Hello,

We build adjusting axes for a large packaging-machine manufacturer, which reopens our prices every January. We need a two-phase hybrid stepper motor with a multi-turn encoder and a swivelling M17 connector, 20,000 a year. We aim at 90 euros complete, and 2% less each following year.

An external 48 V drive gives 3.4 A a phase, 4 A at peak. We need 56 W: 0.54 N m at 1,000 rpm. Holding torque is 0.63 N m, top speed 3,200 rpm, with 200 full steps a turn. The shaft carries 28 N sideways at half its free length and 10 N endways. The motor sits on a steel plate that gives about 2 K/W to air at 40 °C. Its body gets splashed and needs IP65; the shaft exit is guarded, so IP40 will do. Position must survive a power cut over many turns, with no battery to change.

It bolts to our NEMA 17 brackets: 42 mm square, four M3 threads on a 31 mm square, a 22 mm boss 2 mm high, and a plain 5 mm shaft standing out 24 mm for a clamp coupling. Our cable plug is M17 x 0.75, 22 mm across and 90 mm long, with eight 1 mm and four 0.6 mm contacts. Contacts 5 and 7 stay free, for the brake on our other axes. The cable's screen must be earthed to the motor at every angle.

Fitters turn the plug by hand, with at most 15 N at its end, through at least 270°. It must then stay put against 0.2 N m from the hanging cable.

The body may reach 100 mm behind the bracket face. Height, with the plug fitted, may be 85 mm. Mass may be 700 g.

You are a small-motor works, and we know that your tools must pay for themselves within two years and that final assembly is bench work, with no time for shimming or measuring.

Regards,
Purchasing

The designer's answer:

## What the numbers ask for

56 W at 1,000 rpm is the 0.54 N m asked for. Two phases and 200 steps need 50 rotor teeth. At 3,200 rpm that is 50 x 53.3 = 2,670 Hz in the iron, so stator and rotor are laminated.

The load cases are:
- 28 N on the shaft, 12 mm in front of the flange, together with 0.63 N m
- 10 N pushing the shaft in
- 0.2 N m on the connector's swivel
- 33 W of heat through 2 K/W

## Fitting torque, encoder and plug into the envelope

| Question | Chosen | Alternative | Why it loses |
|---|---|---|---|
| Stack length | 34.5 mm | half as long | holding estimate drops from 0.71 to 0.36 N m |
| | | half as long again | body grows from 88 to 105 mm; limit 100 |
| Outer body | bare stack, 41.8 square | 1.5 mm sleeve round a 39 mm stack | yoke shrinks from 2.4 to 1.0 mm; half a 3.4 mm pole's flux needs 1.7 |
| Socket | lying in an elbow | upright | a 90 mm plug above a 42 mm body is 132 mm; limit 85 |
| Turn counter | pulse wire, powered by the turning magnet | geared code wheels | more small parts to set on the bench |
| End castings | aluminium, about 115 g | zinc | 115 x 6.6/2.7 = 281 g, which takes the motor past 700 g |

## Keeping a 0.07 mm air gap without shims

The stator bore is 25.14 mm and the rotor 25.0 mm. Stamping can't hold that over a stack, so the dies leave 0.05 mm a side. The bonded stator and the potted rotor are each ground in one piece.

The stack's corners are then ground to 50.39 mm, true to the bore. They sit in 50.4 mm registers in both end shields. Each shield's register and bearing seat are cut in one set-up, so the bench has nothing to adjust. With every tolerance at its worst I estimate 0.064 mm of eccentricity. That leaves 0.006 mm before the shaft bows under load, the tightest point of the design.

The rotor has three cores of 15, 30 and 15 sheets with two magnet discs between them. The middle core must stand half a tooth off. Four index holes do that: a quarter turn is 12.5 tooth pitches, so one sheet serves all three cores.

## Winding and heat

Each pole has 20 turns of 0.5 mm wire. Four coils in series are about 7.4 m long, or 0.65 ohm. Hot copper loses 2 x 3.4² x 0.65 x 1.33 = 20 W. With an estimated 13 W in the iron, plate and motor body reach 40 + 33 x 2 = 106 °C. The winding runs hotter: 20 W through 2,680 mm² of 1.2 mm liner at 0.3 W/mK adds about 30 K. That makes at least 136 °C, as copper this hot loses about 2 W more, but insulators of heat-stabilised PA6-GF30 suit class B, 130 °C. The liners must get thinner or the insulation class F.

The encoder plug and its socket stand only 105 °C, so this need is missed. Before release they must give way to a pair rated for at least 125 °C, which may cost more. It has still to be chosen; its size then decides the board's pads, the window in the steel cup and the ends of the leads. The model doesn't have this pair yet. NBR ages fast above 100 °C and TPU softens, so the seals must become FKM and the swivel's sleeve a heat-resistant elastomer.

Metal at 106 °C burns a fitter who reaches for the connector after a run. So each side of the stack carries a yellow triangle with the hot-surface sign, ISO 7010 W017; its black print isn't drawn. The label is 23 mm wide over its rounded corners and 0.1 mm thick, which keeps it flush with the end shields. The fitting instructions must tell fitters to let motor and plate cool before they touch the connector.

## Shaft and bearings

Two 625 bearings stand 51.6 mm apart. The front one takes 28 x 65.1/51.6 = 35 N, little against its static rating of 380 N. Bending at its centre is 28 x 13.5 = 378 N mm, or 31 MPa in a 5 mm shaft; 0.63 N m adds 26 MPa of shear. Together that is 55 MPa; stainless 303 yields at 190 MPa or more. Tripled for notches, the bending is 93 MPa, under a fatigue limit of about 200 MPa.

A wave washer pushes the rotor forward with 63 N/mm x 0.55 mm = 35 N, so the 10 N push doesn't move it. That holds while the length tolerances add up to within 0.39 mm, a chain still to be worked out. Fitting a coupling may push harder. After 0.4 mm the rear inner ring meets a stop in the shield, before the encoder magnet can touch its chip.

## A connector that turns, stays and earths

The elbow's neck turns in a bored base. A keel 36° wide meets a lug 14° wide from either side: 360 - 36 - 14 = 310° of swing, and the leads can't wind up.

An elastic sleeve alone would hold the angle when new, but plastic relaxes and doesn't conduct. So a wave spring also draws the elbow on to the base with 70 N. Nickel on nickel earths the cable's screen at every angle. With friction of 0.3, the spring gives 0.3 x 70 x (9.5 + 7.85) = 0.36 N m. The sleeve adds an estimated 0.5 N m when new.

Base and elbow are zinc, which casts thin walls and takes nickel; aluminium's oxide would make a poor sliding earth contact.

The pins' collars are shut in between an insert and a retainer that are welded together, so no press fit carries the plugging force.

## Materials and processes at 20,000 a year

The price aim decides the castings. Milling the front flange from bar would turn some 9 cm³ into chips for its pocket alone. Die casting leaves mainly the fits, mating faces and screw holes to cut.

| Pieces | Material | Process | What it asks of the shape |
|---|---|---|---|
| Flange, rear shield, encoder housing | aluminium A380 | die-cast, milled | 3° draft in the end shields' pockets, at least 0.3 mm stock on bearing seats and registers |
| Rear cover | aluminium A380 | die-cast to size | cast countersinks and groove |
| Connector base, elbow | zinc | die-cast, machined, nickel-plated | a slide for the nose |
| Elbow lid | zinc | die-cast to size, nickel-plated | no undercut |
| Stator and rotor sheets | electrical steel M400-50A | stamped, ground as stacks | stock at the gap |
| Shaft | stainless 303 | turned, knurled, ground | centre holes |
| Insulators, spacers | PA6-GF30 | moulded | draft |
| Insert, retainer | PA6-GF30 V0 | moulded, welded | a bead and a trap for its melt |
| Friction sleeve | TPU, to be replaced | moulded | parting at its teeth |
| Pins | brass C260 | headed, drilled, gold-plated | round steps |
| Magnet hub | brass C360 | turned | a bore from each end |
| Boards | FR4 | etched | |
| Encoder screen | steel DC01 | drawn, zinc-plated | rounded edge |
| Gasket; film | NBR, to become FKM; PET | die-cut | flat |

Bearings, magnets, springs, O-rings, screws, warning labels and both internal plug pairs are bought.

## Encoder and leads

A magnet on the shaft's rear end stands 2.7 mm from the encoder board, which leaves 1.5 mm over a 1.2 mm chip. A steel cup screens the board.

Phase leads of 0.5 mm² have about 70 mm to spare, so their plug goes in while the housing is held back. The thin encoder leads have about 25 mm, of which the swivel takes 6. Both loops lie behind the steel cup, away from the shaft. The phases use contacts 1 to 4 and the encoder 6 and 8 to 12, so 5 and 7 stay free.

## Assembly and service

1. Seat the wound stator in the flange and guide in the rotor with its bearings.
2. Add washer and rear shield; pull the stack together with four M3 x 50 screws. Their tips stop 6 mm behind the mounting face and leave that depth for the bracket's screws.
3. Bond on the encoder magnet's hub; screw down board and cup.
4. Build swivel and harness on the bench, join them to the housing and test the unit.
5. Push in the phase plug, close the housing on its gasket, push in the encoder plug through the rear window and fit the cover. Stick a warning label on each side of the stack.

For service, the rear cover opens the way to the encoder plug; the housing can then come off.

## Check against the brief

| Target | Verdict |
|---|---|
| 0.54 N m at 1,000 rpm; 0.63 N m holding | to be tested; estimates 0.55 (hot) and 0.71 |
| 3,200 rpm | open: back-EMF peaks at about 0.71/(1.41 x 3.4) x 335 = 50 V, above 48 V; the buyer must say whether the drive can advance the phases |
| 200 steps | met: 50 teeth, two phases |
| 48 V, 3.4 A, 40 °C | not met yet: body estimated at 106 °C, but the encoder plug is rated for 105 °C; the winding, at an estimated 136 °C or more, is above class B |
| 28 N and 10 N on the shaft | strength met: 55 of 190 MPa; end play met at nominal lengths only: 35 N preload; air gap under 28 N not shown, to be worked out and tested |
| IP65 body, IP40 shaft exit | to be tested, once the seals are FKM |
| Position kept without battery | not shown: the turn counter isn't in the model yet; then to be tested |
| NEMA 17 face; M17 plug, contacts 5 and 7 free | met: M3 on 31 mm, boss 21.98 x 2 mm, shaft 5 x 24 mm; M17 x 0.75, eight 1 mm and four 0.6 mm pins |
| Screen earthed at every angle | to be tested; 70 N on the contact |
| 270° of swing | met: 310°, if the bracket clears the plug |
| At most 15 N by hand | to be tested; 0.86 N m over at least 90 mm is under 10 N |
| Holds 0.2 N m | to be tested; about 0.6 N m with the sleeve half relaxed |
| Body 100 mm | met: 88 mm, not counting a connector turned to the rear |
| Height 85 mm | met: plug's top at 63.5 + 11 = 74.5 mm |
| 700 g | met by estimate: 560 to 600 g |
| 90 euros, 2% less a year; tools paid back in two years | not costed, which must be done before release; served by castings, one rotor sheet for three cores and a pre-tested harness |
| No shimming or measuring | to be tested; the registers centre the rotor |

Trade-offs and open points:
- Rated torque has only 2% in hand. If the test falls short, the stack must grow; the body has 12 mm to spare.
- With every tolerance at its worst, 0.006 mm of air gap is left. Under 28 N a bare shaft would bow by 378 x 51.6²/(15.6 x 193,000 x 30.7) = 0.011 mm, so the gap relies on the bonded cores to stiffen it. Unless a sum shows that they do, registers and bearing seats need closer tolerances.
- The closed 50° of the swivel lies on one side, so the plug stops 11° short of square there.
- Turned to the rear, the connector's mouth reaches 110 mm behind the bracket face. Turned forward, the plug passes that face and needs a bracket that stands at most 10 mm above the motor. The buyer has yet to be asked whether both suit the machine.
- The weld between insert and retainer needs pull tests.
- The encoder board's chip and turn counter aren't drawn; the counter's package and pin numbers must be confirmed before boards are ordered.

design.py (build123d, millimetres) builds the pieces and their assembly, and ends with product, the parts list, where each made piece names the folder of its shop programs. Part 1 of 2:

FILE: design.py
"""Two-phase hybrid stepper motor, frame 42, long stack, with multi-turn encoder and swivelling M17 connector."""
from functools import cache
from math import cos, hypot, radians, sin, tan

from build123d import *


# Motor pieces are built along their own z, which lies along the shaft and points to the rear; their y is up.
# Connector pieces are built upright, about the swivel axis, with z = 0 at the underside of the base.

# Frame
FRAME, CORNER, CORNER_R = 42.0, 3.4, 2.0
AXIS_Z = FRAME / 2
BOLT_SQUARE = 31.0  # NEMA 17
OUTER_DRAFT, POCKET_DRAFT, CORE_DRAFT, WALL_DRAFT = 0.5, 3.0, 2.0, 1.0
STOCK, GATE_STOCK, CAST_R, LEAD_IN, EDGE = 0.4, 0.7, 0.8, 0.3, 0.2
PITCH = {2: 0.4, 2.5: 0.45, 3: 0.5}
DRILL_POINT = 140

# Front flange
FLANGE_L, LUG_H = 12.0, 1.6
BOSS_D, BOSS_H, BOSS_CHAMFER = 21.98, 2.0, 0.4  # NEMA 17 centring boss, 22 h8
RELIEF_D, RELIEF_FLOOR_D, RELIEF_DEPTH, RELIEF_R = 29.0, 27.2, 0.9, 1.0
OPENING_D, LIP = 10.3, 1.0
REGISTER_D = 50.4  # JS7, on the stack's corners, which are ground to js6
POCKET_AF, POCKET_R = 38.0, 2.0  # room for the coil heads
FLANGE_FLOOR, HUB_D, FRONT_HUB_TOP = 3.5, 20.5, 5.5
BEARING_D, BEARING_W, INNER_RING_D, BEARING_SEAL_T, BEARING_SEAL_INSET = 16.0, 5.0, 7.6, 0.5, 0.2  # bearing 625-2RS
BALLS, BALL_D, BALL_CIRCLE, BALL_PLAY, OUTER_RING_BORE, BEARING_SEAL_D, CAGE = 6, 3.175, 10.0, 0.01, 12.2, 13.4, (1.2, 0.5)
SEAT_D = 16.01  # H7

# Stator
SHEET_T, STATOR_SHEETS = 0.5, 69
STACK_L = SHEET_T * STATOR_SHEETS
STATOR_AF, STATOR_D = 41.8, 50.39
POLES, POLE_TEETH, POLE_TOOTH_PITCH = 8, 6, 6.9
BORE_D, TOOTH_DEPTH, TOOTH_TIP, TOOTH_ROOT = 25.14, 0.6, 0.55, 0.9
YOKE_AF, POLE_W, SHOE_ROOT, SHOE_TIP, SHOE_W = 37.0, 3.4, 14.1, 13.5, 9.0
TIE_HOLE_D = 3.3
REGISTER_STOCK = 0.1  # left by the die on the corners, and ground off true to the bore
LINER_T, LINER_PLAY, LINER_L, LINER_DRAFT = 1.2, 0.05, 17.0, 0.5
RIM_AF, RIM_H, GUARD_H, POLE_CAP_T = 37.0, 4.5, 3.6, 1.0
PEG_R, PEG_D, PEG_H, PEG_POST_D, PEG_ANGLES = 17.9, 1.2, 1.2, 2.4, (22.5, 67.5, 112.5, 157.5)
COIL_IN, COIL_W, COIL_BUILD, COIL_WIRE, COIL_ROWS = 15.05, 2.25, 2.6, 0.5, 4  # 20 turns, 0.16 ohm
WINDING_BOARD_AF, WINDING_BOARD_BORE, WINDING_BOARD_T, WINDING_BOARD_FOOT, PEG_HOLE_D = 36.4, 25.4, 1.2, 2.5, 1.5
COIL_PAD_R, COIL_PAD_ANGLES = 16.2, {"A": 0, "B": 45, "B/": 135, "A/": 180}
HEADER_R, LEAD_PITCH, LEAD_D = 16.4, 2.5, 1.3  # phase header and its leads of 0.5 mm2
HEADER_SIZE, PHASE_PLUG_SIZE, PHASE_PLUG_DEPTH = (12.5, 4.1, 7.0), (10.5, 3.0, 11.0), 5.0
LEAD_BEND, LOOP_LANES, LOOP_Y, LOOP_TURNS = 4.5, (5.8, 7.3), (80.6, 82.7), (-2.5, -5.5)  # the leads' spare length, behind the encoder
FILM_T, FILM_AF, FILM_BORE, FILM_GAP = 0.25, 34.8, 24.0, 14.0
LABEL_W, LABEL_R, LABEL_T = 25.0, 1.5, 0.1  # hot-surface sign on each side of the stack, flush with the end shields

# Rotor
SHAFT_D, SHAFT_OUT, SHAFT_END, SHAFT_CHAMFER = 5.0, 24.0, 63.5, 0.3  # NEMA 17 shaft, 5 h6
CENTRE_HOLE_D, CENTRE_ANGLE = 2.4, 60
KNURL_D, KNURL_LEAD_IN, ROTOR_BORE = 5.2, 0.4, 5.11
SHAFT_COLLAR_D, SHAFT_COLLAR_L = 6.0, 1.0  # the first core is pressed against it
BEARING_JOURNAL_D = 5.004  # k5
ROTOR_D, ROTOR_TEETH, CORE_SHEETS = 25.0, 50, 15
ROTOR_TOOTH_DEPTH, ROTOR_TOOTH_ROOT = 0.7, 0.95
MAGNET_D, MAGNET_BORE, MAGNET_T = 22.0, 5.3, 2.0
CORE_L = CORE_SHEETS * SHEET_T
ROTOR_Y, ROTOR_L = 12.3, 4 * CORE_L + 2 * MAGNET_T
INDEX_HOLES, INDEX_R, INDEX_D = 4, 8.5, 2.0  # for the pins of the stacking and pressing tools
INDEX_TURN = 360 / INDEX_HOLES  # twelve and a half teeth: a core set one hole further stands 3.6 degrees off
CORES = [(ROTOR_Y, CORE_SHEETS, 0), (ROTOR_Y + CORE_L + MAGNET_T, 2 * CORE_SHEETS, INDEX_TURN), (ROTOR_Y + ROTOR_L - CORE_L, CORE_SHEETS, 0)]  # north, south, north
MAGNETS = [y - MAGNET_T for y, _, _ in CORES[1:]]
RESIN_D, SPACER_D, SPACER_BORE = 24.98, 7.6, 5.1
GAP_STOCK = 0.05  # left by the dies on each face of the air gap, and ground off after stacking

# Rear shield
SHIELD_Y, SHIELD_L = FLANGE_L + STACK_L, 12.8
SHIELD_POCKET, REAR_HUB_TOP, REAR_SEAT_FLOOR = 10.3, 3.8, 10.8
WASHER_D, WASHER_BORE, WASHER_T, WASHER_FITTED, WASHER_FREE = 15.9, 11.9, 0.25, 1.75, 2.3  # 35 N, and 60 N at the thrust stop
END_FLOAT, THRUST_STOP_D, THRUST_STOP_BORE = 0.4, 8.0, 5.7  # a push on the shaft ends with the rear inner ring on this stop, 1.1 short of the angle chip
THRUST_STOP_TOP, HUB_RECESS_D, HUB_RECESS_FLOOR = REAR_SEAT_FLOOR - WASHER_FITTED + END_FLOAT, 10.0, 12.8
SPIGOT_AF, SPIGOT_DIAGONAL, SPIGOT_H = 35.6, 32.6, 1.5
LAND_AF, LAND_DIAGONAL = 38.0, 35.0  # the housing seats on this step, which sets the gasket's squeeze at 20%
TIE_L, TIE_SEAT, TIE_COUNTERBORE = 50.0, 9.5, 5.8
HEADER_WINDOW, HEADER_WINDOW_R = (14.4, 5.8), 0.8
POST_R, POST_D, POST_ANGLES, POST_THREAD = 10.3, 4.4, (30, 150, 270), 4.8
FRONT_BEARING_Y = LIP - BOSS_H
REAR_BEARING_Y = SHIELD_Y + REAR_SEAT_FLOOR - WASHER_FITTED - BEARING_W
JOURNALS = FRONT_BEARING_Y, REAR_BEARING_Y + BEARING_W  # their outer ends

# Encoder
CARRIER_D, CARRIER_L, CARRIER_GRIP, CARRIER_WEB, VENT_D = 8.0, 7.0, 3.5, 1.0, 3.0
SENSE_MAGNET_D, SENSE_MAGNET_T, BOND_GAP = 6.0, 2.5, 0.03
BOARD_Y, BOARD_D, BOARD_T, BOARD_HOLE_D, M2_HOLE_D = 69.7, 27.0, 1.6, 3.0, 2.2
STANDOFF_D, STANDOFF_BORE, STANDOFF_L, STANDOFF_PILOT = 4.35, 2.25, 6.0, (2.8, 1.4)  # WA-SMST for M2
SCREEN_D, SCREEN_L, SCREEN_T, SCREEN_R, SCREEN_WINDOW, WINDOW_R = 29.0, 14.5, 0.5, 1.5, (11.6, 7.0), 1.5
SOCKET_R, SOCKET_SIZE = 6.1, (10.75, 4.25, 4.05)  # JST GH, 6 poles, top entry
PLUG_SIZE, PLUG_DEPTH, PLUG_PITCH = (8.75, 3.0, 5.7), 2.45, 1.25  # JST GH, 6 poles
PLUG_PLAY, PLUG_KEY, PLUG_CATCH = 0.06, 0.8, (3.0, 0.4, 1.2)  # both plugs: cut corner and latch
SIGNAL_D, SIGNAL_BEND, SIGNAL_TURN = 0.6, 2.0, -3.0  # encoder leads, AWG 28, and the foot of their loop
SCREEN_Y = BOARD_Y + BOARD_T + STANDOFF_L

# Encoder housing and rear cover
GASKET_T, GASKET_GAP, GASKET_AF, GASKET_PLAY, GASKET_HOLE_D = 0.5, 0.4, 41.8, 0.15, 2.7
HOUSING_Y, BODY_L = SHIELD_Y + SHIELD_L + GASKET_GAP, 88.0
HOUSING_L = BODY_L - HOUSING_Y
ROOM_AF, ROOM_CORNER, BACK_WALL = 35.9, 2.0, 1.8
CHANNEL_W, CHANNEL_TOP = 13.2, 18.9  # in the roof, over the phase plug
HOUSING_SCREW_X, HOUSING_SCREW_Y, HOUSING_SCREW_L = 18.3, 11.2, 30.0
HOUSING_HOLE_D, HOUSING_BOSS_D, HOUSING_THREAD = 2.9, 5.8, 4.9
NOTCH_W, NOTCH_DEPTH = 5.0, 2.7
PAD, PAD_R, PAD_H = 26.4, 2.6, 1.5
PAD_HOLE_D, PAD_HOLE_DEPTH, PAD_THREAD = 18.5, 9.0, 4.5
ROOF_RIB, ROOF_RIB_AT, ROOF_RIB_START = (10.4, 4.8), (12.0, 16.9), 1.8  # they keep the connector's screw holes blind
COVER, COVER_R, COVER_T, COVER_PLAY, COVER_SCREW_SQUARE = 29.0, 3.5, 2.2, 0.15, 22.0
COVER_BOSS_D, COVER_BOSS_H, COVER_THREAD, WINDOW_D, COVER_SEAL_BORE = 5.5, 3.8, 3.5, 22.0, 24.0
CORD, GROOVE_W, GROOVE_DEPTH = 1.0, 1.4, 0.78  # O-rings
SINK_D, SINK_HOLE_D = 5.6, 2.8  # ISO 10642 M2.5
ENCODER_SCREW_L, COVER_SCREW_L, BASE_SCREW_L, LID_SCREW_L = 12, 5, 6, 8

# Connector base
SWIVEL_Y, SWIVEL_Z = 74.3, FRAME + PAD_H
BASE, BASE_R, PLATE_T, BASE_SCREW_SQUARE, BASE_HOLE_D, HEAD_ROOM_D = 25.7, 2.6, 2.3, 20.4, 3.3, 6.7
CONE_FOOT_D, CONE_TOP_D, CONE_TOP, COLLAR_D, BASE_H = 28.8, 22.6, 8.6, 21.0, 10.0
STOP_ANGLES, STOP_IN, STOP_OUT, STOP_TOP, STOP_RIB = (7, 21), 10.0, 11.2, 11.7, (2.2, 3.7)
JOURNAL_BORE, JOURNAL_FLOOR, SLEEVE_ROOM_D, BORE_LEAD_IN = 18.0, 6.1, 17.1, 0.4
LEDGE_BOTTOM, LEDGE_TOP, LEDGE_BORE, RING_ROOM_D, BASE_SEAL_BORE = 1.6, 3.2, 14.2, 17.9, 20.0
SLEEVE_D, SLEEVE_BORE, SLEEVE_H, SLEEVE_TOOTH_W, SLEEVE_TOOTH_H = 17.0, 15.3, 3.0, 3.0, 0.7  # the cams squeeze it 20% against the base: about 0.5 N m

# Elbow
BARREL_Z, BARREL_D, BARREL_FRONT = 20.0, 19.7, -19.3
BACK_R, BACK_Y, NECK_D, NECK_BLEND, SHOULDER_Z = 10.3, 0.3, 19.2, 1.0, BASE_H
KEEL_ANGLE, KEEL_R, STOP_ROOM = 18, 13.9, 11.9
MOUTH_Y, NOSE_D, NOSE_BORE, NOSE_DRAFT = -35.4, 15.4, 14.0, 0.75
THREAD_D, THREAD_PITCH, THREAD_FROM, THREAD_TO, THREAD_FLATS = 17.0, 0.75, -31.6, -26.7, 15.8  # M17 x 0.75
LOCK_D, LOCK_FROM, LOCK_TO, LOCK_GROOVE_D, LOCK_GROOVE_TO = 17.7, -24.5, -22.7, 15.9, -20.5
LOCK_SLOT_W, LOCK_SLOT_ANGLES, LUGS_END = 3.7, (77, 167, 291), LOCK_GROOVE_TO - 0.6
INSERT_SEAT, DUCT_D, DUCT_END, DUCT_ROOF, KEY_W, KEY_H = 11.0, 13.0, 4.3, 5.75, 1.6, 0.6
CATCH_DEPTH, CATCH_GROOVE_D, CATCH_GROOVE_W, CATCH_PLAY = 21.0, 13.6, 1.3, 0.2  # the latches can be pressed back through the hatch
LEAD_CHAMFER_D, LEAD_CHAMFER_Y, LEAD_CHAMFER_Z = 5.0, -4.0, 11.7  # breaks the edge that the leads go round
JOURNAL_D, JOURNAL_FOOT, NECK_GROOVE_Z, NECK_GROOVE_D, NECK_GROOVE_W = 17.94, 6.4, 7.6, 16.42, 1.3
CAM_NECK_D, CAMS, CAM_D, CAM_R, CAM_FOOT = 14.9, 5, 15.9, 4.0, 3.5
TAIL_D, TAIL_END, NECK_BORE = 14.0, -2.0, 11.4
RING_BORE, RING_D, RING_T, RING_GROOVE_W, RING_GAP = 13.5, 16.5, 1.2, 1.3, 2.0  # snap ring SW 14
# The swivel spring draws the elbow's shoulder on to the base with 70 N: that bonds the cable's screen to the frame, and adds 0.35 N m that doesn't creep away
SPRING_D, SPRING_BORE, SPRING_T, SPRING_FITTED, SPRING_FREE = 17.2, 14.2, 0.4, 1.0, 1.55
RING_Z = LEDGE_BOTTOM - SPRING_FITTED - RING_T
LID_Z, LID_FRONT, LID_W, LID_EDGE, LID_SCREW_Y, LID_THREAD = 27.25, -17.8, 13.2, 0.25, 6.9, 6.0
LID_NOSE, LID_TAIL = (6.2, 2.15, 2.6), (8.4, 2.6, 2.85)  # the lid's ridge at each end: width, height at its edge and at its crown
HATCH, HATCH_R, HATCH_Y, HATCH_LAND = (7.2, 17.6), 1.6, -6.2, 1.5
TONGUE_D, TONGUE_DEPTH, TONGUE_T = 8.0, 0.9, 1.0
SWIVEL_RANGE = (STOP_ANGLES[1] + KEEL_ANGLE - 270, STOP_ANGLES[0] - KEEL_ANGLE + 90)

# Contact insert and pins, measured from the mouth
POWER_PINS = {1: (3.55, 3.3), 2: (0, 4.9), 3: (-3.55, 3.3), 4: (0, 0.3), 5: (4.55, -0.7), 6: (3.2, -3.3), 7: (-4.55, -0.7), 8: (-3.2, -3.3)}
SIGNAL_PINS = {9: (1, -2.3), 10: (1, -4.3), 11: (-1, -2.3), 12: (-1, -4.3)}
INSERT_D, JOINT_DEPTH = 13.94, 9.6  # the pins' collars are shut in between insert and retainer
RETAINER_D, RETAINER_SPIGOT_D, RETAINER_END = 12.7, 12.5, 15.0  # its chambers reach 1.5 past the crimp barrels
WELD_BEAD, WELD_PILOT_D, WELD_PILOT_L = 0.2, 12.4, 0.3  # the spigot's shear joint: its bead stands this far over the skirt's bore on each side
TRAP_D, TRAP_FLOOR = 13.0, 10.5  # the skirt's mouth takes the bead's melt and keeps it off the seat
GATE_D, GATE_ROOM_D, GATE_ROOM_DEPTH = 1.2, 1.7, 0.7  # a gate's vestige, 0.5 high at most, lies in a pocket of the other moulding
INSERT_GATE, RETAINER_GATE = (2.4, 1.0), (-2.4, 1.0)  # on the joint face, between the pins
LATCH_R, LATCH_T, LATCH_W, LATCH_SLIT, LATCH_SPAN, BARB_H, BARB_L = 6.28, 0.8, 2.6, 1.0, 9.6, 0.4, 1.05  # two on each side
UPPER_FACE, LOWER_FACE, FIELD_D, FIELD_FOOT, PIN_TIP = 1.0, 2.4, 12.4, 5.0, 3.0
WELL_D, KIDNEY_W, WELL_FLOOR, SIGNAL_FLOOR, ARCH_R, ARCH_BLEND, DIVIDE_Y = 3.1, 2.8, 7.0, 6.0, 2.3, 2.5, 1.1
FIELD_TAB = (2.6, 1.5, 5.8)  # under the fine pins: half its width at root and foot, and its depth
POWER_PIN = dict(tip=1.0, floor=WELL_FLOOR, collar=2.1, barrel=1.6, bore=0.95)  # for 0.5 mm2 in 19 strands, 0.9 across
SIGNAL_PIN = dict(tip=0.6, floor=SIGNAL_FLOOR, collar=1.5, barrel=1.1, bore=0.45)  # collar and crimp barrel
COLLAR_DEPTH, PIN_PLAY, PIN_FLOAT, PIN_END, CRIMP_DEPTH, SIGHT_HOLE_D = 8.3, 0.08, 0.04, 13.5, 3.5, 0.4
PIN_GROUPS = ((POWER_PINS, POWER_PIN), (SIGNAL_PINS, SIGNAL_PIN))

UP, DOWN = (Align.CENTER, Align.CENTER, Align.MIN), (Align.CENTER, Align.CENTER, Align.MAX)
CUT = Mode.SUBTRACT


def polar(r, angle):
    return r * cos(radians(angle)), r * sin(radians(angle))


def turned(point, angle):
    (x, y), (c, s) = point, polar(1, angle)
    return x * c - y * s, x * s + y * c


def lean(length, angle):
    """How far a face with this draft moves aside over its length."""
    return length * tan(radians(angle))


def corners(x, y):
    return [(x, y), (-x, y), (-x, -y), (x, -y)]


TIES = corners(BOLT_SQUARE / 2, BOLT_SQUARE / 2)
HOUSING_SCREWS = corners(HOUSING_SCREW_X, HOUSING_SCREW_Y)
COVER_SCREWS = corners(COVER_SCREW_SQUARE / 2, COVER_SCREW_SQUARE / 2)
BASE_SCREWS = corners(BASE_SCREW_SQUARE / 2, BASE_SCREW_SQUARE / 2)
POSTS = [polar(POST_R, a) for a in POST_ANGLES]
PEGS = [polar(PEG_R, a) for a in PEG_ANGLES]
LEADS = {phase: ((k - 1.5) * LEAD_PITCH, HEADER_R) for k, phase in enumerate(("B/", "A/", "A", "B"))}


# Outlines and features that several pieces share

def outline(z, across, corner, radius):
    """A square with cut and rounded corners, at height z."""
    with BuildSketch(Plane.XY.offset(z)) as sketch:
        Rectangle(across, across)
        chamfer(sketch.vertices(), corner)
        fillet(sketch.vertices(), radius)
    return sketch.sketch


def octagon(z, across, diagonal=None, radius=POCKET_R):
    return outline(z, across, across - (diagonal or across) * cos(radians(45)), radius)


def lathe(profile, mode=Mode.ADD, plane=Plane.XZ, axis=Axis.Z):
    """Revolves a profile of (radius, height) points."""
    with BuildSketch(plane) as sketch:
        Polygon(*profile, align=None)
    revolve(sketch.sketch, axis, mode=mode)


def drafted(d, start, end, angle, mode=Mode.ADD):
    """A round boss or core that is d across at start and narrows toward end."""
    tip = d / 2 - lean(abs(end - start), angle)
    lathe([(0, start), (d / 2, start), (tip, end), (0, end)], mode)


def seat(d, mouth, floor, lead=LEAD_IN):
    """A bored seat with a lead-in at its mouth."""
    way = 1 if floor > mouth else -1
    lathe([(0, mouth), (d / 2 + lead, mouth), (d / 2, mouth + way * lead), (d / 2, floor), (0, floor)], CUT)


def groove(bore, z, way):
    """A cast face groove for an O-ring of this bore."""
    r, side = (bore + CORD) / 2, lean(GROOVE_DEPTH, 5)
    lathe([(r - GROOVE_W / 2 - side, z), (r + GROOVE_W / 2 + side, z), (r + GROOVE_W / 2, z + way * GROOVE_DEPTH), (r - GROOVE_W / 2, z + way * GROOVE_DEPTH)], CUT)


def drill_depth(d, thread):
    """Depth of the drill's tip under a blind thread."""
    return round(thread + 2 * PITCH[d] + (d - PITCH[d]) / 2 / tan(radians(DRILL_POINT / 2)), 2)


@cache
def tapped(d, thread):
    """A blind tapped hole with its drill point, from z = 0 down."""
    core, tip = (d - PITCH[d]) / 2, drill_depth(d, thread)
    with BuildPart() as hole:
        lathe([(0, 0), (d / 2, 0), (d / 2, -thread), (core, -thread), (core, core / tan(radians(DRILL_POINT / 2)) - tip), (0, -tip)])
    return hole.part


@cache
def countersink():
    """For an ISO 10642 M2.5 whose head is flush with z = 0."""
    depth = (SINK_D - SINK_HOLE_D) / 2
    with BuildPart() as hole:
        lathe([(0, 1), (SINK_D / 2 + 0.05, 1), (SINK_D / 2, 0), (SINK_HOLE_D / 2, -depth), (SINK_HOLE_D / 2 - 0.1, -4), (0, -4)])
    return hole.part


def at_height(shape, z):
    return shape.edges().filter_by(lambda e: abs(e.bounding_box().min.Z - z) < 0.01 and abs(e.bounding_box().max.Z - z) < 0.01)


def register(z, way):
    """The four corner lugs' bore, which centres the stack, and the face that the stack stands on."""
    r, top = REGISTER_D / 2, z + way * LUG_H
    lathe([(0, z), (r, z), (r, top - way * 2 * LEAD_IN), (r + 2 * LEAD_IN, top), (0, top)], CUT)


# Front flange

@cache
def cast_front_flange():
    with BuildPart() as flange:
        extrude(outline(FLANGE_L, FRAME, CORNER, CORNER_R), -FLANGE_L - STOCK, taper=OUTER_DRAFT)
        fillet(at_height(flange, -STOCK), CAST_R + 0.2)
        extrude(outline(FLANGE_L, FRAME, CORNER, CORNER_R), LUG_H, taper=POCKET_DRAFT)
        drafted(REGISTER_D - 2 * STOCK, FLANGE_L + LUG_H, FLANGE_L + GATE_STOCK, 10, CUT)
        slope = (RELIEF_D - RELIEF_FLOOR_D) / 2 / RELIEF_DEPTH
        lathe([(0, RELIEF_DEPTH), (RELIEF_FLOOR_D / 2, RELIEF_DEPTH), (RELIEF_D / 2 + slope * STOCK, -STOCK), (0, -STOCK)], CUT)
        boss = BOSS_D / 2 + STOCK
        lathe([(0, RELIEF_DEPTH), (boss + RELIEF_R - 0.2, RELIEF_DEPTH), (boss + 0.1, RELIEF_DEPTH - 0.6), (boss - 0.05, -BOSS_H - STOCK), (0, -BOSS_H - STOCK)])
        extrude(octagon(FLANGE_L + GATE_STOCK, POCKET_AF), FLANGE_FLOOR - FLANGE_L - GATE_STOCK, taper=POCKET_DRAFT, mode=CUT)
        drafted(HUB_D, FLANGE_FLOOR, FRONT_HUB_TOP, 2 * POCKET_DRAFT)
        fillet(at_height(flange, FLANGE_FLOOR), CAST_R)
        drafted(SEAT_D - 0.6, FRONT_HUB_TOP, FRONT_BEARING_Y + STOCK, POCKET_DRAFT + 1, CUT)
        drafted(OPENING_D - 0.6, FRONT_BEARING_Y + STOCK, -BOSS_H - STOCK, 8, CUT)
    return flange.part


def make_front_flange():
    r = BOSS_D / 2
    with BuildPart() as flange:
        add(cast_front_flange())
        register(FLANGE_L, 1)
        seat(SEAT_D, FRONT_HUB_TOP, FRONT_BEARING_Y)
        Cylinder(OPENING_D / 2, 2 * FLANGE_L, mode=CUT)
        with BuildSketch(Plane.XZ) as face:
            Polygon((0, -BOSS_H), (r - BOSS_CHAMFER, -BOSS_H), (r, BOSS_CHAMFER - BOSS_H), (r, RELIEF_DEPTH), (r + 2, RELIEF_DEPTH), (r + 2, 0), (FRAME, 0), (FRAME, -5), (0, -5), align=None)
            fillet(face.vertices().sort_by_distance((r, RELIEF_DEPTH, 0))[0], RELIEF_R)
        revolve(axis=Axis.Z, mode=CUT)
        with Locations(*TIES):
            Cylinder(3 / 2, 3 * FLANGE_L, mode=CUT)  # M3 through: mounting screws from the front, tie screws from behind
    return flange.part


# Stator

def half_slot(inset=0.0):
    """Half a winding slot beside the pole on +x: shoe tip, shoe root, pole root, yoke corner."""
    rake = (SHOE_ROOT - SHOE_TIP) / (SHOE_W / 2 - POLE_W / 2)
    yoke, side = YOKE_AF / 2 - inset, POLE_W / 2 + inset
    return [(SHOE_TIP + inset, SHOE_W / 2), (SHOE_ROOT + inset * (1 - rake), side), (yoke, side), (yoke, lean(yoke, 180 / POLES))]


def slot(inset=0.0):
    half = half_slot(inset)
    return half + [turned((x, -y), 360 / POLES) for x, y in half[-2::-1]]


def tooth(angle, tip_r, root_r, tip, root):
    """The four corners of a tooth, counter-clockwise."""
    on = lambda r, y: turned(((r * r - y * y) ** 0.5, y), angle)
    return [on(root_r, -root / 2), on(tip_r, -tip / 2), on(tip_r, tip / 2), on(root_r, root / 2)]


def pole_face(angle, stock=0.0):
    """The toothed face of one pole, from shoe tip to shoe tip."""
    teeth = [tooth(angle + (k - (POLE_TEETH - 1) / 2) * POLE_TOOTH_PITCH, BORE_D / 2 - stock, BORE_D / 2 + TOOTH_DEPTH, TOOTH_TIP, TOOTH_ROOT) for k in range(POLE_TEETH)]
    return sum(teeth, [])[1:-1]


def stator_window():
    return [p for k in range(POLES) for p in pole_face(k * 360 / POLES) + [turned(q, k * 360 / POLES) for q in slot()]]


def make_stator_sheet():
    with BuildPart() as sheet:  # insulated on both faces by its bonding varnish
        with BuildSketch():
            Rectangle(STATOR_AF, STATOR_AF)
            Circle(STATOR_D / 2, mode=Mode.INTERSECT)
            Polygon(*stator_window(), align=None, mode=CUT)
            with Locations(*TIES):
                Circle(TIE_HOLE_D / 2, mode=CUT)
        extrude(amount=SHEET_T)
    return sheet.part


def make_insulator():
    tip, root = half_slot(LINER_T)[:2]
    guard = [(SHOE_TIP, -tip[1]), (tip[0], -tip[1]), (root[0], -root[1]), root, tip, (SHOE_TIP, tip[1])]
    with BuildPart() as insulator:
        with BuildSketch():
            RegularPolygon(RIM_AF / 2, POLES, major_radius=False, rotation=180 / POLES)
        extrude(amount=RIM_H, taper=WALL_DRAFT)
        with BuildSketch():
            RegularPolygon(YOKE_AF / 2 - LINER_T, POLES, major_radius=False, rotation=180 / POLES)
        extrude(amount=RIM_H, taper=-WALL_DRAFT, mode=CUT)
        with BuildSketch():
            with PolarLocations((SHOE_ROOT + YOKE_AF / 2) / 2 - LINER_T / 4, POLES):
                Rectangle(YOKE_AF / 2 - SHOE_ROOT - LINER_T / 2, 2 * root[1])
        extrude(amount=POLE_CAP_T)
        with BuildSketch():
            with PolarLocations(0, POLES):
                Polygon(*guard, align=None)
        extrude(amount=GUARD_H, taper=WALL_DRAFT)
        with BuildSketch() as liners:
            with PolarLocations(0, POLES):
                Polygon(*slot(LINER_PLAY), *slot(LINER_T)[::-1], align=None)
        extrude(liners.sketch, -LINER_L, dir=(0, 0, 1), taper=LINER_DRAFT)
        with Locations(*PEGS):
            Cone(PEG_POST_D / 2, PEG_POST_D / 2 - lean(RIM_H, 1.5), RIM_H, align=UP)
        with Locations(*[(x, y, RIM_H) for x, y in PEGS]):
            Cylinder(PEG_D / 2, PEG_H, align=UP)
        chamfer(at_height(insulator, RIM_H + PEG_H), LEAD_IN)
    return insulator.part


def make_coil():
    """Wound round the pole on +x, over both insulators."""
    wide, long, row = POLE_W + 2 * LINER_T + 0.02, STACK_L + 2 * POLE_CAP_T + 0.02, COIL_W / COIL_ROWS
    with BuildPart() as layer:
        with BuildSketch(Plane.YZ.offset(COIL_IN)):
            RectangleRounded(wide + 2 * COIL_BUILD, long + 2 * COIL_BUILD, COIL_BUILD)
        extrude(amount=row)
        chamfer(layer.edges().filter_by(Axis.X, reverse=True), COIL_WIRE / 3)
    with BuildPart() as coil:
        with Locations(*[(k * row, 0) for k in range(COIL_ROWS)]):
            add(layer.part)
        Box(FRAME, wide, long, mode=CUT)
    return coil.part


def make_winding_board():
    with BuildPart() as board:
        with BuildSketch() as plan:
            RegularPolygon(WINDING_BOARD_AF / 2, POLES, major_radius=False, rotation=180 / POLES)
            Circle(WINDING_BOARD_BORE / 2, mode=CUT)
            split(bisect_by=Plane.ZX.offset(-WINDING_BOARD_FOOT))
            with Locations(*PEGS):
                Circle(PEG_HOLE_D / 2, mode=CUT)
        extrude(amount=WINDING_BOARD_T)
    return board.part


def make_film():
    with BuildPart() as film:
        with BuildSketch():
            add(octagon(0, FILM_AF))
            Circle(FILM_BORE / 2, mode=CUT)
            Rectangle(FILM_GAP, FRAME, align=(Align.CENTER, Align.MIN), mode=CUT)
        extrude(amount=FILM_T)
    return film.part


def make_warning_label():
    """A triangle with the hot-surface sign, whose black print isn't drawn."""
    high = LABEL_W * sin(radians(60))
    with BuildPart() as label:
        with BuildSketch() as sign:
            Polygon((-LABEL_W / 2, -high / 2), (LABEL_W / 2, -high / 2), (0, high / 2), align=None)
            fillet(sign.vertices(), LABEL_R)
        extrude(amount=LABEL_T)
    return label.part


# Rotor

def rotor_rim(stock=0.0):
    return [p for k in range(ROTOR_TEETH) for p in tooth(k * 360 / ROTOR_TEETH, ROTOR_D / 2 + stock, ROTOR_D / 2 - ROTOR_TOOTH_DEPTH, TOOTH_TIP, ROTOR_TOOTH_ROOT)]


def make_rotor_sheet():
    with BuildPart() as sheet:  # insulated on both faces by its bonding varnish
        with BuildSketch():
            Polygon(*rotor_rim(), align=None)
            Circle(ROTOR_BORE / 2, mode=CUT)
            with PolarLocations(INDEX_R, INDEX_HOLES):
                Circle(INDEX_D / 2, mode=CUT)
        extrude(amount=SHEET_T)
    return sheet.part


def make_rotor_magnet():
    with BuildPart() as magnet:
        Cylinder(MAGNET_D / 2, MAGNET_T, align=UP)
        Hole(MAGNET_BORE / 2)
    return magnet.part


def make_rotor_resin():
    """Fills the tooth gaps and closes round the magnets; it is ground with the teeth."""
    with BuildPart() as resin:
        for y, sheets, turn in CORES:
            with BuildSketch(Plane.XY.offset(y)):
                Circle(RESIN_D / 2)
                Polygon(*rotor_rim(), align=None, rotation=turn, mode=CUT)
            extrude(amount=sheets * SHEET_T)
        with Locations(*[(0, 0, y) for y in MAGNETS]):
            add(ring(RESIN_D, MAGNET_D, MAGNET_T))
    return resin.part


def make_shaft():
    r, tight, c, centre = SHAFT_D / 2, BEARING_JOURNAL_D / 2, SHAFT_CHAMFER, CENTRE_HOLE_D / 2 / tan(radians(CENTRE_ANGLE / 2))
    with BuildPart() as shaft:
        lathe([(0, centre - SHAFT_OUT), (CENTRE_HOLE_D / 2, -SHAFT_OUT), (r - c, -SHAFT_OUT), (r, c - SHAFT_OUT),
               (r, JOURNALS[0] - c), (tight, JOURNALS[0]), (tight, ROTOR_Y - SHAFT_COLLAR_L),
               (SHAFT_COLLAR_D / 2, ROTOR_Y - SHAFT_COLLAR_L), (SHAFT_COLLAR_D / 2, ROTOR_Y), (KNURL_D / 2, ROTOR_Y),
               (KNURL_D / 2, ROTOR_Y + ROTOR_L), (tight, ROTOR_Y + ROTOR_L + KNURL_LEAD_IN), (tight, JOURNALS[1]), (r, JOURNALS[1] + c),
               (r, SHAFT_END - c), (r - c, SHAFT_END), (CENTRE_HOLE_D / 2, SHAFT_END), (0, SHAFT_END - centre)])
    return shaft.part


def spacer(length):
    with BuildPart() as tube:
        drafted(SPACER_D, 0, length, 0.6)
        drafted(SPACER_BORE + 2 * lean(length, 0.6), 0, length, 0.6, CUT)
        chamfer(at_height(tube, 0).sort_by(SortBy.RADIUS)[0], LEAD_IN)
    return tube.part


def make_front_spacer():
    with BuildPart() as tube:
        add(spacer(ROTOR_Y - FRONT_BEARING_Y - BEARING_W))
        drafted(SHAFT_COLLAR_D + 0.2, 0, SHAFT_COLLAR_L + 0.2, WALL_DRAFT, CUT)
    return tube.part


def make_rear_spacer():
    return spacer(REAR_BEARING_Y - ROTOR_Y - ROTOR_L)


def ring(d, bore, width, edge=0.0):
    with BuildPart() as part:
        Cylinder(d / 2, width, align=UP)
        Hole(bore / 2)
        if edge:
            chamfer(part.edges().filter_by(GeomType.CIRCLE), edge)
    return part.part


def raceway():
    with Locations((0, 0, BEARING_W / 2)):
        Torus(BALL_CIRCLE / 2, BALL_D / 2 + BALL_PLAY, mode=CUT)


def make_inner_ring():
    with BuildPart() as inner:
        add(ring(INNER_RING_D, SHAFT_D, BEARING_W, EDGE))
        raceway()
    return inner.part


def make_outer_ring():
    recess = BEARING_SEAL_INSET + BEARING_SEAL_T
    with BuildPart() as outer:
        add(ring(BEARING_D, OUTER_RING_BORE, BEARING_W, EDGE))
        raceway()
        with Locations((0, 0, 0), (0, 0, BEARING_W - recess)):
            Cylinder(BEARING_SEAL_D / 2, recess, align=UP, mode=CUT)
    return outer.part


def make_ball_set():
    with BuildPart() as balls:
        Cylinder((BALL_CIRCLE + CAGE[0]) / 2, CAGE[1])
        Hole((BALL_CIRCLE - CAGE[0]) / 2)
        with PolarLocations(BALL_CIRCLE / 2, BALLS, 180 / BALLS):
            Sphere(BALL_D / 2)
    return balls.part


def make_bearing_seal():
    return ring(BEARING_SEAL_D, INNER_RING_D + 0.06, BEARING_SEAL_T)


def wave_ring(d, bore, thickness, free):
    """Three waves, at their free height."""
    rise = (free - thickness) / 2
    wave = lambda across: Edge.make_spline([Vector(*polar(across / 2, a), rise * (1 + cos(radians(3 * a)))) for a in range(0, 360, 10)], periodic=True)
    with BuildPart() as washer:
        add(Solid.extrude(Face.make_surface_from_curves(wave(bore), wave(d)), (0, 0, thickness)))
    return washer.part


def make_wave_washer():
    return wave_ring(WASHER_D, WASHER_BORE, WASHER_T, WASHER_FREE)


# Rear shield

@cache
def header_window():
    """The way for the phase header, from the stator face to the rear."""
    with BuildPart() as window:
        with BuildSketch(Plane.XY.offset(-GATE_STOCK)):
            with Locations((0, HEADER_R)):
                RectangleRounded(*HEADER_WINDOW, HEADER_WINDOW_R)
        extrude(amount=GATE_STOCK + SHIELD_L + SPIGOT_H, taper=CORE_DRAFT)
    return window.part


@cache
def cast_rear_shield():
    back, plateau = SHIELD_L + GASKET_GAP + STOCK, SHIELD_L + SPIGOT_H
    with BuildPart() as shield:
        extrude(outline(0, FRAME, CORNER, CORNER_R), back, taper=OUTER_DRAFT)
        extrude(outline(0, FRAME, CORNER, CORNER_R), -LUG_H, taper=POCKET_DRAFT)
        drafted(REGISTER_D - 2 * STOCK, -LUG_H, -GATE_STOCK, 10, CUT)
        extrude(octagon(back, SPIGOT_AF + 2 * STOCK, SPIGOT_DIAGONAL + 2 * STOCK, POCKET_R + STOCK), plateau - back, taper=5)
        with BuildSketch(Plane.XY.offset(plateau)):
            with Locations(*POSTS):
                Circle(POST_D / 2 + lean(BOARD_Y - SHIELD_Y - plateau, CORE_DRAFT))
        extrude(amount=BOARD_Y - SHIELD_Y - plateau + STOCK, taper=CORE_DRAFT)
        extrude(octagon(-GATE_STOCK, POCKET_AF), SHIELD_POCKET + GATE_STOCK, taper=POCKET_DRAFT, mode=CUT)
        drafted(HUB_D, SHIELD_POCKET, REAR_HUB_TOP, POCKET_DRAFT)
        fillet(at_height(shield, SHIELD_POCKET), CAST_R)
        drafted(SEAT_D - 0.6, REAR_HUB_TOP, REAR_SEAT_FLOOR - STOCK, POCKET_DRAFT + 1, CUT)
        drafted(THRUST_STOP_D + 2 * STOCK, REAR_SEAT_FLOOR - STOCK, THRUST_STOP_TOP - STOCK, 5)
        drafted(HUB_RECESS_D, plateau, HUB_RECESS_FLOOR, 8, CUT)
        drafted(THRUST_STOP_BORE + 2 * lean(HUB_RECESS_FLOOR - THRUST_STOP_TOP, 5), HUB_RECESS_FLOOR, THRUST_STOP_TOP - STOCK, 5, CUT)
        add(header_window(), mode=CUT)
        with Locations(*[(x, y, back) for x, y in TIES]):
            Cone(TIE_COUNTERBORE / 2 - 0.6, TIE_COUNTERBORE / 2 - 0.25, back - TIE_SEAT - STOCK, align=DOWN, mode=CUT)
    return shield.part


def make_rear_shield():
    post_top = BOARD_Y - SHIELD_Y
    with BuildPart() as shield:
        add(cast_rear_shield())
        register(0, -1)
        seat(SEAT_D, REAR_HUB_TOP, THRUST_STOP_TOP)
        with Locations((0, 0, THRUST_STOP_TOP)):
            add(ring(SEAT_D, THRUST_STOP_D, REAR_SEAT_FLOOR - THRUST_STOP_TOP), mode=CUT)  # room for the wave washer
        for z, across, diagonal in ((SHIELD_L + GASKET_GAP, SPIGOT_AF, SPIGOT_DIAGONAL), (SHIELD_L, LAND_AF, LAND_DIAGONAL)):
            with BuildSketch(Plane.XY.offset(z)):
                Rectangle(2 * FRAME, 2 * FRAME)
                add(octagon(0, across, diagonal), mode=CUT)
            extrude(amount=SPIGOT_H, mode=CUT)
        with BuildPart(mode=CUT):  # the spigot's lead-in
            with Locations((0, 0, SHIELD_L + SPIGOT_H)):
                Box(FRAME, FRAME, LEAD_IN, align=DOWN)
            extrude(octagon(SHIELD_L + SPIGOT_H - LEAD_IN, SPIGOT_AF, SPIGOT_DIAGONAL), LEAD_IN, taper=45, mode=CUT)
        split(bisect_by=Plane.XY.offset(post_top), keep=Keep.BOTTOM)
        with Locations(*[(x, y, SHIELD_L) for x, y in TIES]):
            CounterBoreHole(TIE_HOLE_D / 2, TIE_COUNTERBORE / 2, SHIELD_L - TIE_SEAT)
        with Locations(*[(x, y, SHIELD_L) for x, y in HOUSING_SCREWS]):
            add(tapped(2.5, HOUSING_THREAD), mode=CUT)
        with Locations(*[(x, y, post_top) for x, y in POSTS]):
            add(tapped(2, POST_THREAD), mode=CUT)
    return shield.part


# Encoder

def make_magnet_hub():
    with BuildPart() as hub:
        Cylinder(CARRIER_D / 2, CARRIER_L, align=UP)
        chamfer(hub.edges().filter_by(GeomType.CIRCLE), EDGE)
        seat(SHAFT_D + BOND_GAP, 0, CARRIER_GRIP)
        seat(SENSE_MAGNET_D + BOND_GAP, CARRIER_L, CARRIER_GRIP + CARRIER_WEB)
        Cylinder(VENT_D / 2, CARRIER_L, align=UP, mode=CUT)  # lets air and spare adhesive out
    return hub.part


def make_sense_magnet():
    with BuildPart() as magnet:
        Cylinder(SENSE_MAGNET_D / 2, SENSE_MAGNET_T, align=UP)
    return magnet.part


def make_encoder_board():
    with BuildPart() as board:
        Cylinder(BOARD_D / 2, BOARD_T, align=UP)
        with Locations(*POSTS):
            Hole(BOARD_HOLE_D / 2)
    return board.part


def keyed(z, width, depth):
    """A plug's outline, with one corner cut."""
    with BuildSketch(Plane.XY.offset(z)) as section:
        Rectangle(width, depth)
        chamfer(section.vertices().sort_by_distance((width, -depth, 0))[0], PLUG_KEY)
    return section.sketch


def shroud(size, plug, depth):
    """A socket that stands on z = 0, open at the top, with a lead-in and a window for the plug's catch."""
    wide, _, long = PLUG_CATCH
    with BuildPart() as socket:
        Box(*size, align=UP)
        extrude(keyed(size[2], plug[0] + PLUG_PLAY, plug[1] + PLUG_PLAY), -depth, mode=CUT)
        chamfer(socket.faces().sort_by(Axis.Z)[-1].inner_wires()[0].edges(), LEAD_IN)
        with Locations((0, 0, size[2] - depth + LEAD_IN)):
            Box(wide + 2 * EDGE, size[1], long + PLUG_PLAY, align=(Align.CENTER, Align.MIN, Align.MIN), mode=CUT)
    return socket.part


def latching_plug(size):
    """Its nose is z = 0."""
    wide, high, long = PLUG_CATCH
    with BuildPart() as plug:
        extrude(keyed(0, *size[:2]), size[2])
        chamfer(at_height(plug, 0), EDGE)
        with BuildSketch(Plane.YZ):
            with Locations((size[1] / 2, LEAD_IN)):
                Polygon((0, 0), (high, long - EDGE), (high, long), (0, long), align=None)
        extrude(amount=wide / 2, both=True)
    return plug.part


def make_socket():
    return shroud(SOCKET_SIZE, PLUG_SIZE, PLUG_DEPTH)


def make_plug():
    return latching_plug(PLUG_SIZE)


def make_phase_header():
    return shroud(HEADER_SIZE, PHASE_PLUG_SIZE, PHASE_PLUG_DEPTH)  # its tails are cropped 0.4 under the board


def make_phase_plug():
    return latching_plug(PHASE_PLUG_SIZE)


def make_standoff():
    with BuildPart() as standoff:
        Cylinder(STANDOFF_D / 2, STANDOFF_L, align=UP)
        Cylinder(STANDOFF_PILOT[0] / 2, STANDOFF_PILOT[1], align=DOWN)
        Hole(STANDOFF_BORE / 2)
    return standoff.part


def screen_cup(d, radius, top):
    """A solid cup shape whose closed end is at top."""
    with BuildPart() as cup:
        with Locations((0, 0, top)):
            Cylinder(d / 2, SCREEN_L + top - SCREEN_T, align=DOWN)
        fillet(at_height(cup, top), radius)
    return cup.part


def make_screen():
    """The inside of its closed end is z = 0."""
    with BuildPart() as screen:
        add(screen_cup(SCREEN_D, SCREEN_R + SCREEN_T, SCREEN_T))
        add(screen_cup(SCREEN_D - 2 * SCREEN_T, SCREEN_R, 0), mode=CUT)
        with Locations(*POSTS):
            Cylinder(M2_HOLE_D / 2, 2, mode=CUT)
        with BuildSketch():
            with Locations((0, SOCKET_R)):
                RectangleRounded(*SCREEN_WINDOW, WINDOW_R)
        extrude(amount=SCREEN_T, mode=CUT)
    return screen.part


# Encoder housing and rear cover

def make_gasket():
    with BuildPart() as gasket:
        with BuildSketch():
            add(outline(0, GASKET_AF, CORNER, CORNER_R))
            add(octagon(0, LAND_AF + GASKET_PLAY, LAND_DIAGONAL + GASKET_PLAY), mode=CUT)
            with Locations(*HOUSING_SCREWS):
                Circle(GASKET_HOLE_D / 2, mode=CUT)
        extrude(amount=GASKET_T)
    return gasket.part


PAD_PLANE = Plane((0, SWIVEL_Z - AXIS_Z, SWIVEL_Y - HOUSING_Y), x_dir=(1, 0, 0), z_dir=(0, 1, 0))
COVER_SEAT = HOUSING_L - COVER_T


def housing_room():
    """The mouth of the housing's inside, with a rib along each long screw and a channel for the phase plug."""
    with BuildSketch(Plane.XY.offset(-GATE_STOCK)) as room:
        Rectangle(2 * HOUSING_SCREW_X - HOUSING_BOSS_D, ROOM_AF)
        Rectangle(ROOM_AF, 2 * HOUSING_SCREW_Y - HOUSING_BOSS_D)
        fillet(room.vertices().filter_by(lambda v: max(abs(v.X), abs(v.Y)) > ROOM_AF / 2 - 0.1), ROOM_CORNER)
        RectangleRounded(CHANNEL_W, CHANNEL_TOP, CAST_R + 0.4, align=(Align.CENTER, Align.MIN))
    return room.sketch


@cache
def pad_hole():
    """The leads' way up to the connector."""
    with BuildPart() as hole:
        with Locations(PAD_PLANE.offset(STOCK)):
            Cone(PAD_HOLE_D / 2 - lean(PAD_HOLE_DEPTH, 4), PAD_HOLE_D / 2, PAD_HOLE_DEPTH, rotation=(0, 0, 90), align=DOWN)
    return hole.part

@cache
def cast_housing():
    floor, inside = COVER_SEAT - BACK_WALL, COVER_SCREW_SQUARE / 2 - COVER_BOSS_D / 2
    with BuildPart() as housing:
        extrude(outline(-GATE_STOCK, FRAME, CORNER, CORNER_R), HOUSING_L + GATE_STOCK, taper=OUTER_DRAFT)
        fillet(at_height(housing, HOUSING_L), 0.4)
        with BuildSketch(PAD_PLANE.offset(-PAD_H - 0.5)):
            RectangleRounded(PAD + 0.2, PAD + 0.2, PAD_R)
        extrude(amount=PAD_H + 0.5 + STOCK, taper=5)
        extrude(housing_room(), floor + GATE_STOCK, taper=CORE_DRAFT, mode=CUT)
        fillet(at_height(housing, floor), CAST_R)
        with BuildSketch(Plane.XY.offset(floor)):  # corner bosses for the cover's screws
            with Locations(*corners(inside + COVER_BOSS_D, inside + COVER_BOSS_D)):
                RectangleRounded(2 * COVER_BOSS_D, 2 * COVER_BOSS_D, COVER_BOSS_D / 2)
        extrude(amount=-COVER_BOSS_H, taper=5)
        with BuildSketch(Plane.XY.offset(floor)):
            with Locations(*corners(*ROOF_RIB_AT)[:2]):
                Rectangle(*ROOF_RIB)
        extrude(amount=ROOF_RIB_START - floor, taper=CORE_DRAFT)
        with BuildSketch(Plane.XY.offset(HOUSING_L)):
            RectangleRounded(COVER - 0.2, COVER - 0.2, COVER_R)
        extrude(amount=STOCK - COVER_T, taper=8, mode=CUT)
        drafted(WINDOW_D, COVER_SEAT + STOCK, floor, 7, CUT)
        with BuildSketch(Plane.XY.offset(HOUSING_L)):
            with Locations(*[(x + x / abs(x) * NOTCH_W, y) for x, y in HOUSING_SCREWS]):
                SlotCenterToCenter(2 * NOTCH_W, NOTCH_W - 0.4)
        extrude(amount=STOCK - NOTCH_DEPTH, taper=7, mode=CUT)
        add(pad_hole(), mode=CUT)
    return housing.part


def make_housing():
    with BuildPart() as housing:
        add(cast_housing())
        split(bisect_by=Plane.XY)
        split(bisect_by=PAD_PLANE, keep=Keep.BOTTOM)
        with BuildSketch(Plane.XY.offset(COVER_SEAT)):
            RectangleRounded(COVER + 2 * COVER_PLAY, COVER + 2 * COVER_PLAY, COVER_R + COVER_PLAY)
        extrude(amount=COVER_T, mode=CUT)
        with BuildSketch(Plane.XY.offset(HOUSING_L)):
            with Locations(*[(x + x / abs(x) * NOTCH_W, y) for x, y in HOUSING_SCREWS]):
                SlotCenterToCenter(2 * NOTCH_W, NOTCH_W)
        extrude(amount=-NOTCH_DEPTH, mode=CUT)
        with Locations(*HOUSING_SCREWS):
            Hole(HOUSING_HOLE_D / 2)
        with Locations(*[(x, y, COVER_SEAT) for x, y in COVER_SCREWS]):
            add(tapped(2.5, COVER_THREAD), mode=CUT)
        with Locations(PAD_PLANE), Locations(*BASE_SCREWS):
            add(tapped(3, PAD_THREAD), mode=CUT)
    return housing.part


def make_cover():
    with BuildPart() as cover:
        with BuildSketch():
            RectangleRounded(COVER, COVER, COVER_R)
        extrude(amount=COVER_T, taper=POCKET_DRAFT)
        fillet(at_height(cover, COVER_T), 0.4)
        lathe([(WINDOW_D / 2 - 1.7, 0), (WINDOW_D / 2 - 0.2, 0), (WINDOW_D / 2 - 0.45, -1.5), (WINDOW_D / 2 - 1.45, -1.5)])  # spigot
        groove(COVER_SEAL_BORE, 0, 1)
        with Locations(*[(x, y, COVER_T) for x, y in COVER_SCREWS]):
            add(countersink(), mode=CUT)
    return cover.part


# Connector

def sleeve_teeth(z, width):
    """Four teeth on a cross."""
    with BuildSketch(Plane.XY.offset(z)) as cross:
        for angle in (45, 135):
            Rectangle(BASE, width, rotation=angle)
    return cross.sketch


@cache
def cast_base():
    front, rear = STOP_ANGLES
    side, notch_floor = BASE / 2 - 0.1, LEDGE_TOP - SLEEVE_TOOTH_H - 0.1
    with BuildPart() as notches:
        drafted(SLEEVE_ROOM_D, LEDGE_TOP, notch_floor, 2.2)
        extrude(sleeve_teeth(LEDGE_TOP, SLEEVE_TOOTH_W + 0.3), notch_floor - LEDGE_TOP, taper=POCKET_DRAFT, mode=Mode.INTERSECT)
    with BuildPart() as base:
        lathe([(0, PLATE_T), (CONE_FOOT_D / 2, PLATE_T), (CONE_TOP_D / 2, CONE_TOP), (COLLAR_D / 2 + 0.05, CONE_TOP + 0.2), (COLLAR_D / 2, BASE_H), (0, BASE_H)])
        with Locations(*[(x, y, PLATE_T) for x, y in BASE_SCREWS]):
            Cone(HEAD_ROOM_D / 2, HEAD_ROOM_D / 2 + lean(CONE_TOP - PLATE_T, 2), CONE_TOP - PLATE_T + 0.2, align=UP, mode=CUT)
        Box(BASE + 2, BASE + 2, PLATE_T, align=UP)
        with BuildSketch():
            RectangleRounded(BASE, BASE, BASE_R)
        extrude(amount=BASE_H, taper=WALL_DRAFT, mode=Mode.INTERSECT)
        with BuildSketch(Plane.XY.offset(PLATE_T)):
            Polygon(polar(STOP_IN, front), polar(STOP_OUT, front), (STOP_OUT, STOP_RIB[0]), (side, STOP_RIB[0]), (side, STOP_RIB[1]), polar(STOP_OUT, rear), polar(STOP_IN, rear), align=None)
        extrude(amount=STOP_TOP - PLATE_T, taper=0.3)  # the swivel's stop and its rib
        drafted(SLEEVE_ROOM_D + 2 * lean(BASE_H - LEDGE_TOP, 2.2), BASE_H, LEDGE_TOP, 2.2, CUT)
        add(notches.part, mode=CUT)
        drafted(LEDGE_BORE + 0.25, LEDGE_TOP, LEDGE_BOTTOM, 4.5, CUT)
        drafted(RING_ROOM_D, 0, LEDGE_BOTTOM, 5, CUT)
        groove(BASE_SEAL_BORE, 0, 1)
        with Locations(*BASE_SCREWS):
            Cone(BASE_HOLE_D / 2 + 0.15, BASE_HOLE_D / 2, PLATE_T, align=UP, mode=CUT)
    return base.part


def make_base():
    with BuildPart() as base:
        add(cast_base())
        seat(JOURNAL_BORE, BASE_H, JOURNAL_FLOOR, BORE_LEAD_IN)
    return base.part


def make_sleeve():
    with BuildPart() as sleeve:
        drafted(SLEEVE_D, 0, -SLEEVE_TOOTH_H, POCKET_DRAFT)
        extrude(sleeve_teeth(0, SLEEVE_TOOTH_W), -SLEEVE_TOOTH_H, mode=Mode.INTERSECT)
        Cylinder(SLEEVE_D / 2, SLEEVE_H, align=UP)
        seat(SLEEVE_BORE, SLEEVE_H, -SLEEVE_TOOTH_H, EDGE)
    return sleeve.part


def barrel_plane(y):
    """Across the barrel at y, seen from the mouth."""
    return Plane((0, y, BARREL_Z), x_dir=(1, 0, 0), z_dir=(0, -1, 0))


BARREL_SECTION, BARREL_AXIS = Plane.XY.offset(BARREL_Z), Axis((0, 0, BARREL_Z), (0, 1, 0))
TONGUE_Y = LID_FRONT - TONGUE_DEPTH + TONGUE_D / 2


@cache
def elbow_back():
    """Rounds off the rear of the barrel and its lid, with draft up and down from the barrel's axis."""
    with BuildPart() as back:
        with BuildSketch(BARREL_SECTION) as plan:
            with Locations((0, BACK_Y + MOUTH_Y)):
                SlotCenterToCenter(-2 * MOUTH_Y, 2 * BACK_R, rotation=90)
        extrude(amount=BARREL_D, taper=1.2, both=True)
    return back.part


@cache
def elbow_duct():
    """The way for the insert and the leads, along the barrel."""
    shoulder = MOUTH_Y + INSERT_SEAT
    with BuildPart() as duct:
        lathe([(0, MOUTH_Y), (DUCT_D / 2 + lean(INSERT_SEAT, 1), MOUTH_Y), (DUCT_D / 2 - lean(DUCT_END - shoulder, 1), DUCT_END), (0, DUCT_END)],
              plane=Plane((0, 0, BARREL_Z), x_dir=(0, 0, -1), z_dir=(1, 0, 0)), axis=BARREL_AXIS)
        with BuildSketch(Plane.YZ):
            roof = BARREL_Z + DUCT_ROOF
            Polygon((LID_FRONT - 0.5, roof + 1), (LID_FRONT + 0.5, roof), (DUCT_END, roof - lean(DUCT_END - LID_FRONT, 1)), (DUCT_END, roof + 1), align=None)
        extrude(amount=DUCT_D, both=True, mode=CUT)
        with BuildSketch(barrel_plane(DUCT_END)):
            with Locations((0, -DUCT_D / 2)):
                Rectangle(KEY_W + 2 * lean(DUCT_END - shoulder, 1), 2 * (KEY_H + lean(DUCT_END - shoulder, 1)))
        extrude(amount=DUCT_END - shoulder, taper=1, mode=CUT)  # the retainer's key
    return duct.part


def seal_track(z, width):
    """The path of the lid's seal, as a band of this width."""
    with BuildSketch(Plane.XY.offset(z)) as track:
        with Locations((0, HATCH_Y)):
            for side, mode in ((width / 2, Mode.ADD), (-width / 2, CUT)):
                RectangleRounded(HATCH[0] + 2 * (HATCH_LAND + side), HATCH[1] + 2 * (HATCH_LAND + side), HATCH_R + HATCH_LAND + side, mode=mode)
    return track.sketch
